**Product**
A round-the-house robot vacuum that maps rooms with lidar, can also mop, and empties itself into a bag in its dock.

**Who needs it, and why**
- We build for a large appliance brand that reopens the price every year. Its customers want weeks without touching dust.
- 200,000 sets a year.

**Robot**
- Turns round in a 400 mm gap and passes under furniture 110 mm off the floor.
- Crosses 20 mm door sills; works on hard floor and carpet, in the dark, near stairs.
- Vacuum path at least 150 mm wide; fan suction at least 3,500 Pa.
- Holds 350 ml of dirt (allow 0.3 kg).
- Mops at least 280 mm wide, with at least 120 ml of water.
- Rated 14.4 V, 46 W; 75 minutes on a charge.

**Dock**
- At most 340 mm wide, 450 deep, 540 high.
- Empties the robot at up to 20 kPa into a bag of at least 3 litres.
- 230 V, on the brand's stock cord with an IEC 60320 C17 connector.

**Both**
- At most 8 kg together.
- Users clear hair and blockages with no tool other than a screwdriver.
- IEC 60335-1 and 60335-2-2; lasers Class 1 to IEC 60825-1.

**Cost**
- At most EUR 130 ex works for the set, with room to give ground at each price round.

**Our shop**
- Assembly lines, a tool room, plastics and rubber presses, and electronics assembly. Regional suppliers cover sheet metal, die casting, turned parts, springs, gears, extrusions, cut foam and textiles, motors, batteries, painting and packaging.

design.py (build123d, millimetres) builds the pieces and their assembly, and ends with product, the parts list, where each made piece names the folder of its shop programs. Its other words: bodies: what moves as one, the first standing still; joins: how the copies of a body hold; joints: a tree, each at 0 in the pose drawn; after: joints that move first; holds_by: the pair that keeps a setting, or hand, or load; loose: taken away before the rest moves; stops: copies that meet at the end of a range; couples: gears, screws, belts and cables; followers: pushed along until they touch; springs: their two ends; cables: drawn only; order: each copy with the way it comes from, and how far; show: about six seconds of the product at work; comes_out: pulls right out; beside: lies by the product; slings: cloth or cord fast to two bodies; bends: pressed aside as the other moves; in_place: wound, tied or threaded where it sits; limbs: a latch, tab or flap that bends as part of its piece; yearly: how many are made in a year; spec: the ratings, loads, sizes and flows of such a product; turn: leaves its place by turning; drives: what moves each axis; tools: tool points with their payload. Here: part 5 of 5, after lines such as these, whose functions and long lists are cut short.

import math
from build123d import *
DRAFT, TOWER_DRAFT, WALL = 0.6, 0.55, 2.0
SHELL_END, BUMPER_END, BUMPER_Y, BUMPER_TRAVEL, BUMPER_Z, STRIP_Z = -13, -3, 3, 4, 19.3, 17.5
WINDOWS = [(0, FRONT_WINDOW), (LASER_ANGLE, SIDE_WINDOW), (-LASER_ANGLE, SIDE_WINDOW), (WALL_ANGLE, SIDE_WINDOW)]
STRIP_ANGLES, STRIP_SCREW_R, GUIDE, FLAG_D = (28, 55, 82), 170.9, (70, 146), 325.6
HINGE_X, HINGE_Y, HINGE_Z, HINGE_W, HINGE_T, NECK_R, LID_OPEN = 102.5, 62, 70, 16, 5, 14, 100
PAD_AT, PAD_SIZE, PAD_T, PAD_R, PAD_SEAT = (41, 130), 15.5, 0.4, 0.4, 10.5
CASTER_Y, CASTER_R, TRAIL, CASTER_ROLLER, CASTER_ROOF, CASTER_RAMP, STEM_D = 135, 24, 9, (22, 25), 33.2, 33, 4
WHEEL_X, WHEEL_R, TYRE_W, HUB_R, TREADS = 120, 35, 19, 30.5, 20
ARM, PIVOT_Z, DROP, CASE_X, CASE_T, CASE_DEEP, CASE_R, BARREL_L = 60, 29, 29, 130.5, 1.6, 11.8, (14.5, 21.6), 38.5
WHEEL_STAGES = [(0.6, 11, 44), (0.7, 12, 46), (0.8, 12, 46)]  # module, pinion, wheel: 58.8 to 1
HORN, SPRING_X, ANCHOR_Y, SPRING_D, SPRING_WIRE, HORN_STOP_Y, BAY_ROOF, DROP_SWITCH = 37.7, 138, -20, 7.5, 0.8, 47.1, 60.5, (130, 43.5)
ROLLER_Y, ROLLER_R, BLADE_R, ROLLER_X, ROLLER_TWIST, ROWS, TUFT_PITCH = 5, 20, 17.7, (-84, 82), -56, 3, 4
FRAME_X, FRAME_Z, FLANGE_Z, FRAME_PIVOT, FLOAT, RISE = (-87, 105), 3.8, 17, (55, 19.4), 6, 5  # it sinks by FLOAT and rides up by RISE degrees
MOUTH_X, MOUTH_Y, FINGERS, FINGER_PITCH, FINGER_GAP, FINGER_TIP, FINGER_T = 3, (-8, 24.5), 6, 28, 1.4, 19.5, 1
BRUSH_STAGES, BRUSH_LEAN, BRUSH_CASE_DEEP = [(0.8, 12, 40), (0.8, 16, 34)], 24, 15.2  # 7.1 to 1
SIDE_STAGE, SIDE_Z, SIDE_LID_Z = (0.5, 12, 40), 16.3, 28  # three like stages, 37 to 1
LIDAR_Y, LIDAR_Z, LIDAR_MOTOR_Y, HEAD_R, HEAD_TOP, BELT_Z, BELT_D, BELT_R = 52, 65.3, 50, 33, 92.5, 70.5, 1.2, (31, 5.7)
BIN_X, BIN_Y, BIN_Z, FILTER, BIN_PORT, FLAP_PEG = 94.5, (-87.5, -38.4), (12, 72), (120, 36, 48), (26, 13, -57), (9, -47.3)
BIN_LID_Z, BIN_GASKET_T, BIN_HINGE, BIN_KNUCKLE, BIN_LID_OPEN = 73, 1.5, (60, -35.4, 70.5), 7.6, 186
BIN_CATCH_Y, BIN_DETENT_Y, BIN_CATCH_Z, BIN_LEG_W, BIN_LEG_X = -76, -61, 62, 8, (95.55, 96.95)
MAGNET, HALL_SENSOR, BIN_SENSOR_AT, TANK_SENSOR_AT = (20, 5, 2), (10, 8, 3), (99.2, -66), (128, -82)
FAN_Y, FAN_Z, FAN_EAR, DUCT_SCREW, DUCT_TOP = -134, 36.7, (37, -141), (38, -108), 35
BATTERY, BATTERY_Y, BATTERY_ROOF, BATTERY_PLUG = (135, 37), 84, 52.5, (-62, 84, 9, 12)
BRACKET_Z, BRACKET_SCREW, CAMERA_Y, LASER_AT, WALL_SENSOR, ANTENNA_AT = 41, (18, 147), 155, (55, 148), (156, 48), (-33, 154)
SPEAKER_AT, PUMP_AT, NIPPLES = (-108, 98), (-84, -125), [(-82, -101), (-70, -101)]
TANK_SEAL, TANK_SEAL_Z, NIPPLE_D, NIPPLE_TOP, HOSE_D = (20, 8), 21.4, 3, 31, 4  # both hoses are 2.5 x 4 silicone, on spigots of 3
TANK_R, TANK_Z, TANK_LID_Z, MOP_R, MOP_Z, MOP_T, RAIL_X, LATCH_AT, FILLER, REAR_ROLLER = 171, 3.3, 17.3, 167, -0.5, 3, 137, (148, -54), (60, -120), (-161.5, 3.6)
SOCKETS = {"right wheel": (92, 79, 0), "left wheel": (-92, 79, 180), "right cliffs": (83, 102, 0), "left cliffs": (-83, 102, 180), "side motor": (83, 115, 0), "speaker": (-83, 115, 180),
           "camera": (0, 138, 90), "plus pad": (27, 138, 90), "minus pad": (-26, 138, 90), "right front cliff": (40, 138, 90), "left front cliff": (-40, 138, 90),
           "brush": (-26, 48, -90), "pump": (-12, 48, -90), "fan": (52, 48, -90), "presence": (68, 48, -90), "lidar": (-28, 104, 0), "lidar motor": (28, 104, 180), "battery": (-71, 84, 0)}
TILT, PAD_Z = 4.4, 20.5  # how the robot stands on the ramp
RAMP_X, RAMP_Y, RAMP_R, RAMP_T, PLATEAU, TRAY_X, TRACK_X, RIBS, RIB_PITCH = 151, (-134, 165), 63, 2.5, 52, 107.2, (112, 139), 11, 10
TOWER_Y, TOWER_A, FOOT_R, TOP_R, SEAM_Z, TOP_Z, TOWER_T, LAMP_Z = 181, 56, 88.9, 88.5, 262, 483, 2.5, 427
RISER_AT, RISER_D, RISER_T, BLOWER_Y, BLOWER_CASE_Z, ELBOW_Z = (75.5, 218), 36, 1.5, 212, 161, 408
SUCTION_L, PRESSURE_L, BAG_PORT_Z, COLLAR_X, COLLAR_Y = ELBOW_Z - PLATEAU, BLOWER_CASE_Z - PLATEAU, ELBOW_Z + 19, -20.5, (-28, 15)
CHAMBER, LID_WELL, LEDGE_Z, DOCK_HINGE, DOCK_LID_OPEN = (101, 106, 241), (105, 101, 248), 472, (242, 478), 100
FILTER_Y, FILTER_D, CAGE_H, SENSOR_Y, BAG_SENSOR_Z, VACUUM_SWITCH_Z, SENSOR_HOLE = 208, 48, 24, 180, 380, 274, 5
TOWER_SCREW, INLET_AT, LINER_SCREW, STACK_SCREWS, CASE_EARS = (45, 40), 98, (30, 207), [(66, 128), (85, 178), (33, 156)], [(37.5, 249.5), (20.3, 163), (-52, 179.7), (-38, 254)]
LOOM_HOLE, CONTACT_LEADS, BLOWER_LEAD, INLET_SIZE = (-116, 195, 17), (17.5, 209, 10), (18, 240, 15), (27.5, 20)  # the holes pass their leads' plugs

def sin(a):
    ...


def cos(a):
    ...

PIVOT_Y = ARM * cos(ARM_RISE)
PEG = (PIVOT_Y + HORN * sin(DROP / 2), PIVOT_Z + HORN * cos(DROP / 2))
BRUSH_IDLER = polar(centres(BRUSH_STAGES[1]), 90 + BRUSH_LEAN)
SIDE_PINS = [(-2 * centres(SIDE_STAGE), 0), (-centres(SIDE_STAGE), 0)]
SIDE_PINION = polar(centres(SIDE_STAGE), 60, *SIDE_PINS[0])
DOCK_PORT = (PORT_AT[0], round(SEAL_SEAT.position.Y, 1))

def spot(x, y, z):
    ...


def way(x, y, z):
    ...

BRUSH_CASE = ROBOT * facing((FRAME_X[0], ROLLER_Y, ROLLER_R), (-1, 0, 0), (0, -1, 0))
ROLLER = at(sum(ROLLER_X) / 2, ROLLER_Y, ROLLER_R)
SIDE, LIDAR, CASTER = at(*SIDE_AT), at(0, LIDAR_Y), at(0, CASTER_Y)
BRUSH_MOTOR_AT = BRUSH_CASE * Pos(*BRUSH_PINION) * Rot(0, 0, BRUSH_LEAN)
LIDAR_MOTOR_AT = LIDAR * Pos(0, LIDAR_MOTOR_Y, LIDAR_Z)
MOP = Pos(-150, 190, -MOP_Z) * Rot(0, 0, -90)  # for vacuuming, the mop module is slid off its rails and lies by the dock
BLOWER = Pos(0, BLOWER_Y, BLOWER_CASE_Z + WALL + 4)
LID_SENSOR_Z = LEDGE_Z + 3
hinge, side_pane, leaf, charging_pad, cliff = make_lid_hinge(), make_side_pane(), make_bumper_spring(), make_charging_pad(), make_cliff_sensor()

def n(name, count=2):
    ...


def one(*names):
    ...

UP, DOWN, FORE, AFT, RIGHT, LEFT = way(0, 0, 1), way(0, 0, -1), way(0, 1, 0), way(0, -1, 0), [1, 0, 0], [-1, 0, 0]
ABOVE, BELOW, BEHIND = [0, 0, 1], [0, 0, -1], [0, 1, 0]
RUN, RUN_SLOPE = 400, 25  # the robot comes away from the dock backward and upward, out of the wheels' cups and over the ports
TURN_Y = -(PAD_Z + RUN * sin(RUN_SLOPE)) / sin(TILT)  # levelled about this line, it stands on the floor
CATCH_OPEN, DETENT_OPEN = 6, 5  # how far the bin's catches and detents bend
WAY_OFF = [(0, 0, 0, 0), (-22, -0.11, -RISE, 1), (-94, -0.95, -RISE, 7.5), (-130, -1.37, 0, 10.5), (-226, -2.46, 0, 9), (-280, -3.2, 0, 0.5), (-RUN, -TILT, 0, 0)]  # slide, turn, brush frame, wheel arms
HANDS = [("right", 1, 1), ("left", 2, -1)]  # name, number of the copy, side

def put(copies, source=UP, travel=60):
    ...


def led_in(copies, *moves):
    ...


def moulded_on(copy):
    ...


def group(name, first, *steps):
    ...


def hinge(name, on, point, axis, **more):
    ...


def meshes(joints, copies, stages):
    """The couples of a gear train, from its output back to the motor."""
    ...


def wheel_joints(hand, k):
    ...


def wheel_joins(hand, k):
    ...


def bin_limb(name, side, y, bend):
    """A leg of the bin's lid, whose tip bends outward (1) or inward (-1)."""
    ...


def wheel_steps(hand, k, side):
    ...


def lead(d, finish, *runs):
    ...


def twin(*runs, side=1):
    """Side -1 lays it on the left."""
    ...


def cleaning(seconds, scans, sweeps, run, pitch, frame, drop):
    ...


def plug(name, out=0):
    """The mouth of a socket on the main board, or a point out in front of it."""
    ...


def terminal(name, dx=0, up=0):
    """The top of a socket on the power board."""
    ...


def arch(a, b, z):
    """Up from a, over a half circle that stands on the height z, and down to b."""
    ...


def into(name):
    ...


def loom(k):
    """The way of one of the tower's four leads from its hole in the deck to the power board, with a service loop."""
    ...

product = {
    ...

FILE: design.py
    "joins": [
        *[[copy, base + "-1", how] for copies, base, how in [
            (n("Foot", 6), "Base plate", "glue"), (n("Port seal") + one("Beacon"), "Ramp", "glue"), (n("Riser cuff"), "Ramp", "press"),
            (one("Base plate"), "Ramp", "glue"), (one("Fan duct"), "Chassis", "glue"),  # a bead of sealant; screws hold these two
            (one("Pressure riser"), "Blower case", "glue"), (one("Blower cradle"), "Blower case", "press"), (one("Blower"), "Blower cradle", "press"), (one("Blower seal"), "Blower", "glue"),
            (one("Exhaust filter"), "Blower case", "glue"), (one("Grommet"), "Blower case", "press"), (one("Channel gasket"), "Channel cover", "glue"), (one("Lid magnet"), "Dock lid", "glue"),
            (one("Mains inlet"), "Lower tower", "snap"), (one("Light guide"), "Upper tower", "glue"), (one("Status lamp"), "Light guide", "glue"),
            (one("Suction riser", "Lid gasket", "Bag sensor", "Vacuum switch", "Lid sensor"), "Bag chamber", "glue"), (one("Blower filter") + n("Dock lid pin"), "Bag chamber", "press"), (one("Bag elbow"), "Suction riser", "glue"),
            (one("Dust bag"), "Bag elbow", "rests"), (one("Filter cage"), "Bag chamber", "rests"),
            (n("Cliff sensor", 6) + one("Battery socket"), "Chassis", "snap"), (n("Charging pad"), "Chassis", "stake"),
            (n("Drop switch") + one("Wall sensor", "Pump", "Speaker", "Battery pad", "Tank seal", "Bin sensor", "Tank sensor"), "Chassis", "glue"), (n("Port gasket"), "Bottom cover", "glue"),
            (one("Camera", "Antenna") + n("Line laser"), "Sensor bracket", "glue"), (n("Light fork"), "Main board", "solder"), (one("Code fork"), "Ranger", "solder"),
            (one("Top panel"), "Upper shell", "snap"), (n("Lid hinge"), "Lid", "weld"), (one("Front pane") + n("Side pane", 3), "Bumper", "glue"),
            (one("Caster stem"), "Caster fork", "press"), (one("Caster clip"), "Caster stem", "snap"),
            (one("Brush pinion"), "Brush rotor", "press"), (one("Brush gear pin", "Socket bearing outer"), "Brush case", "press"), (one("Socket bearing inner"), "Socket gear", "press"), (one("Roller sleeve"), "Roller tube", "overmould"),
            (n("Bristle row", ROWS), "Roller sleeve", "glue"),  # the tufts are anchored in the sleeve by a tufting machine
            (one("Drive plug", "Idle plug"), "Roller tube", "press"), (one("Roller bearing inner"), "Idle plug", "press"),
            (one("Roller bearing outer"), "Bearing cap", "press"), (one("Brush guard"), "Brush frame", "snap"), (n("Guard lip", FINGERS) + n("Guard wire"), "Brush guard", "glue"),
            (one("Side pinion"), "Side rotor", "press"), (one("Side brush"), "Side shaft", "snap"), (n("Side tuft", 3), "Side brush", "overmould"),
            (one("Lidar pulley"), "Lidar rotor", "press"), (one("Lidar bearing inner", "Fixed coil"), "Lidar base", "glue"), (one("Lidar bearing outer", "Turning coil"), "Lidar head", "glue"),
            (one("Bin gasket"), "Bin lid", "glue"), (one("Bin magnet"), "Bin", "glue"), (one("Filter", "Inlet flap", "Port flap") + n("Bin lid pin"), "Bin", "press"), (one("Reed pad"), "Port reed", "glue"), (one("Fan seal"), "Fan duct", "glue"),
            (one("Tank top"), "Tank", "weld"), (one("Tank magnet"), "Tank top", "glue"), (one("Rear roller pin"), "Rear roller", "press"), (one("Tank plug"), "Tank top", "press"), (n("Mop tape", 3), "Tank", "glue"),
            (n("Mop tape", 3), "Mop pad", "sew"),  # hook and loop
        ] for copy in copies],
        *wheel_joins("right", 1), *wheel_joins("left", 2),
    ],
    "joints": [
        hinge("dock lid", "dock", (0, *DOCK_HINGE), LEFT, range=[0, DOCK_LID_OPEN], holds_by="hand"),
        hinge("blower", "dock", BLOWER.position, ABOVE),
        {"name": "travel", "type": "turn-slide", "on": "dock", "moves": "robot", "at": [0, TURN_Y, PAD_Z + WHEEL_R], "axis": [0, cos(RUN_SLOPE), -sin(RUN_SLOPE)], "about": RIGHT,
         "range": {"slide": [-RUN, 0], "turn": [-TILT, 0]}, "after": {"travel.slide": -RUN}, "loose": True},
        *wheel_joints("right", 1), *wheel_joints("left", 2),
        hinge("caster", "robot", spot(0, CASTER_Y, CASTER_ROOF), UP),
        hinge("caster roller", "caster", spot(0, CASTER_Y - TRAIL, CASTER_ROLLER[0] / 2), LEFT),
        hinge("rear roller", "dock", (MOP * Pos(0, *REAR_ROLLER)).position, BEHIND),
        hinge("brush frame", "robot", spot(0, *FRAME_PIVOT), RIGHT, range=[-RISE, FLOAT], lifted=True),
        hinge("main brush", "brush frame", ROLLER.position, LEFT),
        hinge("brush gear", "brush frame", (BRUSH_CASE * Pos(*BRUSH_IDLER)).position, LEFT),
        hinge("brush rotor", "brush frame", BRUSH_MOTOR_AT.position, LEFT),
        *[hinge(name, "robot", (SIDE * Pos(*xy, SIDE_Z)).position, UP) for name, xy in zip(("side brush", "side first gear", "side second gear", "side rotor"), ((0, 0), *SIDE_PINS, SIDE_PINION))],
        hinge("lidar", "robot", spot(0, LIDAR_Y, BELT_Z), UP),
        hinge("lidar rotor", "robot", LIDAR_MOTOR_AT.position, UP),
        hinge("fan", "robot", spot(0, FAN_Y, FAN_Z), UP),
        {"name": "bumper", "type": "slide", "on": "robot", "moves": "bumper", "at": spot(0, GUIDE[1], STRIP_Z), "axis": FORE, "range": [-BUMPER_TRAVEL, 0]},
        hinge("lid", "robot", spot(0, HINGE_Y, HINGE_Z), LEFT, range=[0, LID_OPEN], holds_by="hand"),
        {"name": "bin", "type": "slide", "on": "robot", "moves": "bin", "at": spot(0, sum(BIN_Y) / 2, BIN_Z[0]), "axis": UP, "range": [0, 70], "comes_out": True, "holds_by": one("Filter", "Chassis"), "after": {"lid": LID_OPEN}},
        hinge("bin lid", "bin", spot(0, *BIN_HINGE[1:]), LEFT, range=[0, BIN_LID_OPEN], holds_by="hand", after={"lid": LID_OPEN, "bin": 70, "right catch": CATCH_OPEN, "left catch": CATCH_OPEN}),
    ],
    "limbs": [bin_limb(f"{hand} {name}", side, y, bend) for hand, _, side in HANDS for name, y, bend in (("catch", BIN_CATCH_Y, 1), ("detent", BIN_DETENT_Y, -1))],
    "slings": [["Brush duct-1", "robot", "brush frame"]],
    "stops": [{"joint": f"{hand} arm", "at": end, "between": [f"{hand.title()} wheel case-1", "Chassis-1"]} for hand, _, _ in HANDS for end in (0, DROP)] + [
        {"joint": "brush frame", "at": FLOAT, "between": one("Brush frame", "Bottom cover")}, {"joint": "brush frame", "at": -RISE, "between": one("Brush frame", "Chassis")},
        {"joint": "bumper", "at": -BUMPER_TRAVEL, "between": one("Bumper", "Chassis")}, {"joint": "bumper", "at": 0, "between": one("Bumper strip", "Chassis")},
        {"joint": "lid", "at": 0, "between": one("Lid", "Upper shell")}, {"joint": "lid", "at": LID_OPEN, "between": one("Lid hinge", "Hinge keeper")},
        {"joint": "bin", "at": 0, "between": one("Bin", "Bottom cover")}, {"joint": "bin lid", "at": BIN_LID_OPEN, "between": one("Bin lid", "Bin")}],
    "couples": [
        *[couple for hand, k, _ in HANDS for couple in meshes([f"{hand} {name}" for name in ("wheel", "second gear", "first gear", "rotor")],
                                                               [f"{name}-{k}" for name in ("Axle gear", "Second gear", "First gear", "Wheel pinion")], WHEEL_STAGES)],
        *meshes(["main brush", "brush gear", "brush rotor"], one("Socket gear", "Brush gear", "Brush pinion"), BRUSH_STAGES),
        *meshes(["side brush", "side second gear", "side first gear", "side rotor"], ["Side shaft-1", "Side gear-2", "Side gear-1", "Side pinion-1"], [SIDE_STAGE] * 3),
        {"follows": "lidar rotor", "drive": "lidar", "between": one("Lidar pulley", "Lidar head"), "belt": "Lidar belt-1"}],
    "followers": [{"joint": f"{hand} switch", "between": [f"Drop plunger-{k}", f"{hand.title()} wheel case-1"], "toward": 1} for hand, k, _ in HANDS] + [
        {"joint": f"{hand} detent", "between": [f"{hand} detent", "Upper shell-1"], "toward": -1} for hand, _, _ in HANDS],
    "springs": [{"copy": f"Wheel spring-{k}", "from": ["robot", spot(side * SPRING_X, ANCHOR_Y + 2, PEG[1])], "to": [f"{hand} arm", spot(side * SPRING_X, PEG[0] - 2, PEG[1])]} for hand, k, side in HANDS],
    "bends": [[leaf, "Bumper-1"] for leaf in n("Bumper spring")] + [[copy, other] for copy in one("Side brush") + n("Side tuft", 3) for other in one("Ramp", "Port seal")],
    "drives": [
        *[{"joint": f"{hand} wheel", "by": [f"Wheel motor-{k}", f"Wheel rotor-{k}"], "rated": 0.3, "peak": 0.9, "speed": 480} for hand, k, _ in HANDS],
        {"joint": "main brush", "by": one("Brush motor", "Brush rotor"), "rated": 0.06, "peak": 0.25, "speed": 7200},
        {"joint": "side brush", "by": one("Side motor", "Side rotor"), "rated": 0.04, "peak": 0.15, "speed": 1200},
        {"joint": "lidar", "by": one("Lidar motor", "Lidar rotor"), "rated": 0.004, "peak": 0.012, "speed": 1800},
        {"joint": "fan", "by": one("Fan", "Fan rotor"), "rated": 0.012, "peak": 0.025, "speed": 108000},
        {"joint": "blower", "by": one("Blower", "Blower rotor"), "rated": 0.2, "peak": 0.4, "speed": 180000}],
    "tools": [{"on": "Bin-1", "at": spot(0, sum(BIN_Y) / 2, sum(BIN_Z) / 2), "payload_kg": 0.3}],  # a full bin
    # Robot, on the main board:
    #   VBAT 14.4 V, 6.3 A fuse, from the battery (battery leads), read through a divider and a shunt, by which the controller holds the robot to 46 W; the charger takes 19.8 V from the pads (pad leads) and holds 1 A, then 16.8 V, and stops
    #   +5V 2 A, step-down from VBAT: pump, lidar motor, speaker amplifier and, through a switch, the lidar's coil;  +3V3 1 A, regulator from +5V: controller, Wi-Fi and, through a switch, the sensors
    #   the power button or the dock starts the step-down and the controller holds it on; let go, the robot draws under 0.1 mA
    #   VM, switched from VBAT: wheel motors 1.5 A peak, main brush 2.5 A peak, side brush 0.5 A peak, one H-bridge each (wheel, brush and side leads); fan 2.2 A, with its own driver and a speed line (fan lead)
    #   encoders and drop switches (wheel sockets), both brushes' shunts, cliff and wall sensors, bin and tank sensors (presence leads), light forks, buttons: controller inputs
    #   the ranger reads the code fork, and sends each range with its bearing through the coils (lidar lead); camera and lasers (front leads) and the antenna (coax) go to the Wi-Fi module
    #   the power button also tells the controller to open the switch that feeds the drives
    # Dock, on the power board:
    #   230 V from the inlet (mains leads), 6.3 A fuse, varistor; a 16 A relay with a snubber feeds the blower, 4.4 A (blower leads)
    #   +24V 1.25 A from the mains module;  +20V 1 A, step-down with a shunt that tells when the robot has docked: charging contacts (contact leads)
    #   +5V 0.1 A: the beacon's two senders and its receiver, which hears the robot ask to be emptied (beacon lead); lamp, lid sensor, bag sensor and vacuum switch (loom)
    #   the mains, blower and loom leads have service loops, and are plugged in while the tower hangs 130 above its seat
    "cables": [
        *[cable for hand, _, side in HANDS for cable in (
            *twin((f"{hand} arm", (93.5, PIVOT_Y, 26.5)), ("robot", (88.3, PIVOT_Y, 31), (87.7, PIVOT_Y, 38), (87.7, 61, 44), (88.5, 68, 49.5), (94, 75, 50.5), (100.5, 77.5, 51.5), (103, 77, 56.5), (98.5, 77, 60.8), (92, 77, 61)), side=side),
            *twin(("robot", (126.7, 43.5, 64), (122.5, 47, 63.5), (123.5, 57, 63), (124, 68, 62.5), (119, 77, 62), (108, 80.5, 61.5), (100, 81, 61), (92, 81, 61)), side=side),
            *twin(("robot", (156, -25, 26), (156, -24, 34), (155, -14, 52), (152, 10, 65), (149, 48, 67), (145.5, 67, 67), (137, 81, 66), (112, 94, 63), (94, 100, 61), (83, 100, 61)), side=side),
            *twin(("robot", (156, 26, 26), (156, 26, 40), (153, 32, 60), (147.5, 48, 69), (144.5, 67, 69.5), (136, 82, 68), (112, 96, 64), (94, 102, 61), (83, 102, 61)), side=side),
            *twin(("robot", (44, 152, 26), (43.5, 148, 32), (41, 139.5, 37), (40, 138.8, 44), (40, 145, 50), (40, 149, 56), (40, 144.5, 61), (40, 138, 61)), side=side),
            *twin(("robot", (50.3, 149.8, 52), (42, 153, 52), (25, 155, 52), (12, 155, 52)), side=side),
            lead(1.2, "red plastic" if side > 0 else "black plastic", ("robot", *[(side * x, y, z) for x, y, z in (
                (46.5, 130, 12.9), (46.5, 130, 22), (40, 132, 34), (28, 137, 44), (26, 145, 50), (26, 149, 56), (26, 144.5, 61), (26, 138, 61))])))],
        *twin(("robot", (155, 48, 62), (153, 51, 67), (148, 60, 71), (141, 76, 71), (130, 88, 69), (112, 98, 65), (94, 104, 61), plug("right cliffs"))),
        *twin(("robot", (101, 110, 53.6), (100, 112, 58), (94, 114.5, 61), *into("side motor"))),
        *twin(("robot", (*SPEAKER_AT, 30), (-108, 100, 42), (-104, 109, 55), (-96, 114.5, 61), *into("speaker"))),
        *twin(("robot", (0, 150, 61), *into("camera"))),
        *twin(("robot", (12.2, 102, 61), (18, 103, 61), *into("lidar motor"))),
        *twin(("robot", (0, 55.5, 70.3), (0, 55.5, 65.5), (-1, 58, 62.5), (-6, 66, 62.5), (-15, 78, 62.5), (-17.5, 88, 62), (-17.5, 98, 61.5), (-19.5, 102.5, 61), *into("lidar"))),  # its socket lies clear of the base
        lead(1.1, "grey plastic", ("robot", (*ANTENNA_AT, BRACKET_Z + WALL + 0.4), (-33, 152, 49), (-33, 147, 58), (-33, 141, 63), (-34, 133, 64), (-36, 126.5, 62))),
        *twin(("robot", (*BIN_SENSOR_AT, 30), (100.5, -64, 40), (103, -58, 56), (104.5, -42, 63), (100, -5, 62), (80, 20, 61), (68, 34, 61), *into("presence"))),
        *twin(("robot", (*TANK_SENSOR_AT, 25), (126, -81, 36), (118, -72, 52), (108, -58, 59), (104, -42, 60), (102, -5, 59), (84, 22, 58.5), (71, 34, 61), (70, 43, 61), (70, 48, 61))),
        *twin(("brush frame", (-49, 21.6, 61)), ("robot", (-42, 20, 61), (-32, 22, 61), (-27, 32, 61), *into("brush"))),
        *twin(("robot", (21, FAN_Y, 66), (45, -130, 66), (75, -112, 66), (97, -93, 66), (102, -70, 66), (102, -40, 66), (96, -5, 65), (70, 18, 63), (55, 34, 61), *into("fan"))),
        *twin(("robot", (-101.5, -125, 32), (-107, -123, 36), (-106, -112, 52), (-103, -95, 65), (-102, -70, 66), (-101, -38, 66), (-85, -16, 66), (-45, 0, 66), (-22, 14, 62), (-13, 30, 61), *into("pump"))),
        *[lead(1.8, colour, ("robot", (-60.4, y, BATTERY_ROOF + 2.6), (-61.3, y, 58), (-63.5, y, 60.2), (-66.5, y, 61), (SOCKETS["battery"][0], y, 61))) for y, colour in ((82.8, "red plastic"), (85.2, "black plastic"))],
        *[lead(HOSE_D, "clear", ("robot", *arch((PUMP_AT[0] + at, PUMP_AT[1], 44), (*nipple, NIPPLE_TOP), 46))) for at, nipple in zip((6, 14), NIPPLES)],
        *[lead(2.2, colour, ("dock", (x, 251.5, INLET_AT), (x, 244, INLET_AT + 1), (x - 2, 233, 106), (x - 6, 226, 122), (x - 7, 227, 140), (x - 4, 236, 151 + lift), (x + 2, 248, 150 + lift),
                             (x + 10, 255, 136), (x + 18, 256, 112), terminal("mains", x, 16), terminal("mains", x)))
          for x, lift, colour in ((3.96, 0, "brown plastic"), (-3.96, 1, "blue plastic"))],
        *[lead(2.2, colour, ("dock", (14 + x, 239, 185), (17 + x, 241, 176), (18 + x, 240, 166), (18 + x, 240, 156), (20 + x, 232, 125), (24 + x, 222, 104), (32, 218, 95 + x), (41 - x, 221, 103), (46 - x, 227, 124),
                             (47 - x, 234, 143), (46 - x, 243, 151), (43 - x, 252, 143), (37 - 2 * x, 255.5, 115), terminal("blower", -2.5 * x, 16), terminal("blower", -2.5 * x)))
          for x, colour in ((1.6, "brown plastic"), (-1.6, "blue plastic"))],
        *[lead(1.2, colour, ("dock", (s * PAD_AT[0], 93, 28.4), (s * PAD_AT[0], 89, 27.3), (s * PAD_AT[0], 87, 23.6), (s * PAD_AT[0], 89, 19), (s * 38, 100, 16), (17 + s * 8, 170, 16), (17.5 + s, 204, 30),
                             *arch((17.5 + s, CONTACT_LEADS[1] - 1, 48), terminal("contacts", s), 72)))
          for s, colour in ((1, "red plastic"), (-1, "black plastic"))],
        *twin(("dock", *arch((0, 207, PLATEAU + 28), terminal("beacon"), 82))),
        *twin(("dock", (-8, 98.5, LAMP_Z), (-20, 99.5, LAMP_Z + 3), (-56, 101, LAMP_Z + 5), (-85, 110, LAMP_Z + 5), (-108, 135, LAMP_Z), (-118, 170, 390), (-117, 188, 320), *loom(0))),
        *twin(("dock", (-110.3, SENSOR_Y, LID_SENSOR_Z), (-117, 182, 472), (-121, 187, 455), (-120, 192, 380), (-117, 193.6, 320), *loom(1))),
        *twin(("dock", (-105.1, SENSOR_Y, BAG_SENSOR_Z), (-110, 183, 377), (-113, 191, 360), (-115, 196, 320), *loom(2))),
        *twin(("dock", (-107.1, SENSOR_Y, VACUUM_SWITCH_Z), (-111, 181, 277), (-111, 184, 288), (-112, 191, 294), (-115, 198, 289), *loom(3))),
    ],
    "order": [
        {"put": one("Ramp")}, put(n("Port seal") + n("Dock contact") + n("Riser cuff") + one("Beacon", "Power board"), ABOVE, 40), put(n("Contact screw") + n("Power board screw", 4), ABOVE, 40),
        put("Base plate-1", BELOW, 20), group("channel cover", "Channel cover-1", put("Channel gasket-1", ABOVE, 10)), put("@channel cover", BELOW, 20),
        put(n("Base screw", 8) + n("Channel screw", 8) + n("Foot", 6), BELOW, 20),
        put("Liner-1", ABOVE, 120), put(n("Liner screw"), ABOVE, 200),
        group("blower", "Blower case-1", put("Grommet-1", BELOW, 15), put("Exhaust filter-1", BEHIND, 15), put("Blower cradle-1", ABOVE, 110), put(one("Blower", "Blower rotor"), ABOVE, 110), put("Blower seal-1", ABOVE, 20),
              put("Pressure riser-1", BELOW, 20)),
        group("chamber", "Bag chamber-1", put(one("Blower filter", "Suction riser", "Lid gasket"), ABOVE, 450), put(one("Filter cage", "Bag elbow"), ABOVE, 230), put("Dust bag-1", ABOVE, 220),
              put(one("Bag sensor", "Vacuum switch", "Lid sensor"), LEFT, 50), group("dock lid", "Dock lid-1", put("Lid magnet-1", BELOW, 20)), put("@dock lid", ABOVE, 30), put("Dock lid pin-1", RIGHT, 45), put("Dock lid pin-2", LEFT, 45)),
        group("upper tower", "Upper tower-1", led_in("Light guide-1", [0, 10, 0], [0, 0, 70]), led_in("Status lamp-1", [0, 10, 0], [0, 0, 70])),
        group("tower", "Lower tower-1", put("@blower", BELOW, 270), put("Mains inlet-1", [0, cos(TOWER_DRAFT), sin(TOWER_DRAFT)], 25), put(n("Blower case screw", 4), ABOVE, 20),
              put("@upper tower", ABOVE, 20), put("@chamber", ABOVE, 440), put(n("Chamber screw", 6), BELOW, 280)),
        put("@tower", ABOVE, 230), put(n("Tower screw"), BEHIND, 20),
        group("robot", "Chassis-1",
              put(n("Charging pad") + one("Battery pad", "Battery socket", "Tank seal"), DOWN), put(n("Cliff sensor", 6) + n("Drop switch") + n("Drop plunger") + one("Wall sensor", "Speaker", "Pump", "Bin sensor", "Tank sensor"), UP, 70),
              group("caster", "Caster fork-1", put("Caster stem-1", UP, 20), group("caster axle", "Caster roller-1", put("Caster pin-1", LEFT, 45)), put("@caster axle", DOWN, 30), put(n("Caster strap"), DOWN, 20), put(n("Caster screw"), DOWN, 20)),
              put("@caster", DOWN), led_in("Caster clip-1", way(-6, 0, 0), way(0, 0, 40)),
              *wheel_steps("right", 1, 1), *wheel_steps("left", 2, -1),
              group("brush drive", "Brush case-1", put(one("Brush motor", "Brush rotor"), RIGHT, 30), put(n("Brush motor screw") + one("Brush gear pin"), LEFT, 30), put(one("Socket bearing inner", "Socket bearing outer"), LEFT, 30),
                    put(one("Socket gear", "Brush pinion"), LEFT, 30), put("Brush gear-1", LEFT, 30), put("Brush case cover-1", LEFT, 20), put(n("Brush case screw", 3), LEFT, 20)),
              group("roller", "Roller tube-1", moulded_on("Roller sleeve-1"),
                    *[put(row, way(0, cos(a), sin(a)), 30) for row, a in zip(n("Bristle row", ROWS), range(90, 450, 360 // ROWS))],
                    put("Drive plug-1", LEFT, 20), put("Idle plug-1", RIGHT, 20), put(one("Roller bearing inner", "Roller bearing outer"), RIGHT, 20), put("Bearing cap-1", RIGHT, 20)),

              group("guard", "Brush guard-1", put(n("Guard lip", FINGERS), DOWN, 10), put(n("Guard wire"), DOWN, 10)),
              group("brush", "Brush frame-1", put("@brush drive", LEFT), put(n("Frame screw"), LEFT, 30), led_in("@roller", way(5.5, 0, 0), way(0, 0, -50)), put("@guard", DOWN, 30)),
              put("@brush", DOWN, 90), put("Brush duct-1", UP),
              group("side lid", "Side case lid-1", put(one("Side motor", "Side rotor"), UP, 20), put(n("Side motor screw") + one("Side pinion"), DOWN, 20)),
              group("side drive", "Side case-1", put(n("Side gear pin") + one("Side shaft"), UP, 30), put("Side gear-2", UP, 20), put("Side gear-1", UP, 20), put("@side lid", UP, 20), put(n("Side lid screw"), UP, 40)),
              put("@side drive", DOWN), put(n("Side case screw") + one("Battery"), DOWN),
              put("Fan duct-1"), put(n("Duct screw") + one("Fan seal")), put(one("Fan", "Fan rotor")), put(n("Fan screw")),
              group("front sensors", "Sensor bracket-1", put(one("Camera", "Antenna") + n("Line laser"), UP, 20)), put("@front sensors"), put(n("Bumper spring")), put(n("Bracket screw") + n("Spring screw")),
              group("board", "Main board-1", put(n("Light fork"), UP, 10)), put("@board", UP, 30), put(n("Board screw", 6), UP, 30),
              group("ranger", "Ranger-1", put("Code fork-1", DOWN, 10)),
              group("lidar head", "Lidar head-1", put(one("Lidar bearing inner", "Lidar bearing outer"), DOWN, 20), put("Turning coil-1", UP, 30), put("@ranger", UP, 30), put(n("Ranger screw"), UP, 30),
                    put("Lidar head cap-1", UP, 30), put(n("Head cap screw"), UP, 15)),
              group("lidar", "Lidar base-1", put(one("Lidar motor", "Lidar rotor"), DOWN, 20), put(n("Lidar motor screw") + one("Fixed coil"), UP, 15), put("Lidar pulley-1", UP, 15),
                    put("@lidar head", UP, 20), {"put": one("Lidar belt"), "in_place": "wound"}),  # the belt is stretched over its pulleys
              put("@lidar", UP, 30), put(n("Lidar screw", 4), UP, 40),
              group("shell", "Upper shell-1", put("Turret cap-1", UP, 20), put(n("Turret screw", 3), DOWN)),
              put("@shell", UP, 90), put(n("Shell screw", 4), DOWN, 70), put(n("Deck screw", 4) + one("Button strip"), UP, 30),
              group("bumper", "Bumper-1", *[put(pane, way(-sin(angle), -cos(angle), 0), 20) for pane, (angle, _) in zip(one("Front pane") + n("Side pane", 3), WINDOWS)]),
              put("@bumper", FORE, 200), put("Bumper strip-1", DOWN, 30), put(n("Strip screw", 6), DOWN, 30),
              group("bottom cover", "Bottom cover-1", put(n("Port gasket"), UP, 15)), put("@bottom cover", DOWN, 30), put(n("Cover screw", 6), DOWN, 30),
              group("side brush", n("Side tuft", 3), moulded_on("Side brush-1")), put("@side brush", DOWN, 20),
              group("reed", "Port reed-1", put("Reed pad-1", DOWN, 10)), group("bin lid", "Bin lid-1", put("Bin gasket-1", DOWN, 20)),
              group("bin", "Bin-1", put("@reed", UP, 70), put(n("Reed screw") + one("Bin magnet"), UP, 70), put("Filter-1", AFT, 20), put("Port flap-1", DOWN, 10),
                    led_in("Inlet flap-1", way(0, -6, 0), way(0, 0, 40)), put("@bin lid", UP, 20), put("Bin lid pin-1", RIGHT, 50), put("Bin lid pin-2", LEFT, 50)), put("@bin", UP, 90),
              group("lid", "Lid-1", put(n("Lid hinge"), DOWN, 10)), put("@lid", UP), put(n("Hinge keeper"), UP, 20), put(n("Keeper screw", 4), UP, 20), put("Top panel-1", UP, 40)),
        led_in("@robot", way(0, 0, 25), way(0, -380, 0)),
        group("rear roller", "Rear roller-1", put("Rear roller pin-1", BEHIND, 20)),
        group("tank top", "Tank top-1", put("Tank magnet-1", BELOW, 20)),
        group("mop", "Tank-1", put("@rear roller", ABOVE, 25), put("@tank top", ABOVE, 25), put("Tank plug-1", ABOVE, 10), put(n("Mop tape", 3), BELOW, 10), put("Mop pad-1", BELOW, 10)),
        put("@mop", ABOVE, 40),
    ],
    "beside": [*one("Tank", "Tank top", "Tank plug", "Tank magnet", "Rear roller", "Rear roller pin", "Mop pad"), *n("Mop tape", 3)],
    "show": [
        *[cleaning(0.3, k, 0, *pose) for k, pose in enumerate(WAY_OFF[1:], 1)],
        {"move": {"lid": LID_OPEN, "dock lid": DOCK_LID_OPEN}, "seconds": 0.8}, {"move": {"lid": 0, "dock lid": 0}, "seconds": 0.7},
        cleaning(1.2, 10, 3, -330, -3.7, 0, 0), *[cleaning(0.25, k, 3, *pose) for k, pose in enumerate(WAY_OFF[-2::-1], 11)], {"move": {"blower": 1440}, "seconds": 0.5, "steady": True}],
    "spec": {"grams": 7100, "volts": 14.4, "watts": 46, "size": [350, None, TOP_Z],
             "flows": [{"of": "air", "bar": 0.2, "in": [*DOCK_PORT, 10], "out": [RISER_AT[0] - 10, RISER_AT[1], BAG_PORT_Z], "bore": 20},
                       {"of": "air", "bar": 0.2, "in": [-RISER_AT[0], RISER_AT[1], BLOWER_CASE_Z - 10], "out": [-DOCK_PORT[0], DOCK_PORT[1], 10], "bore": 20}]},
}
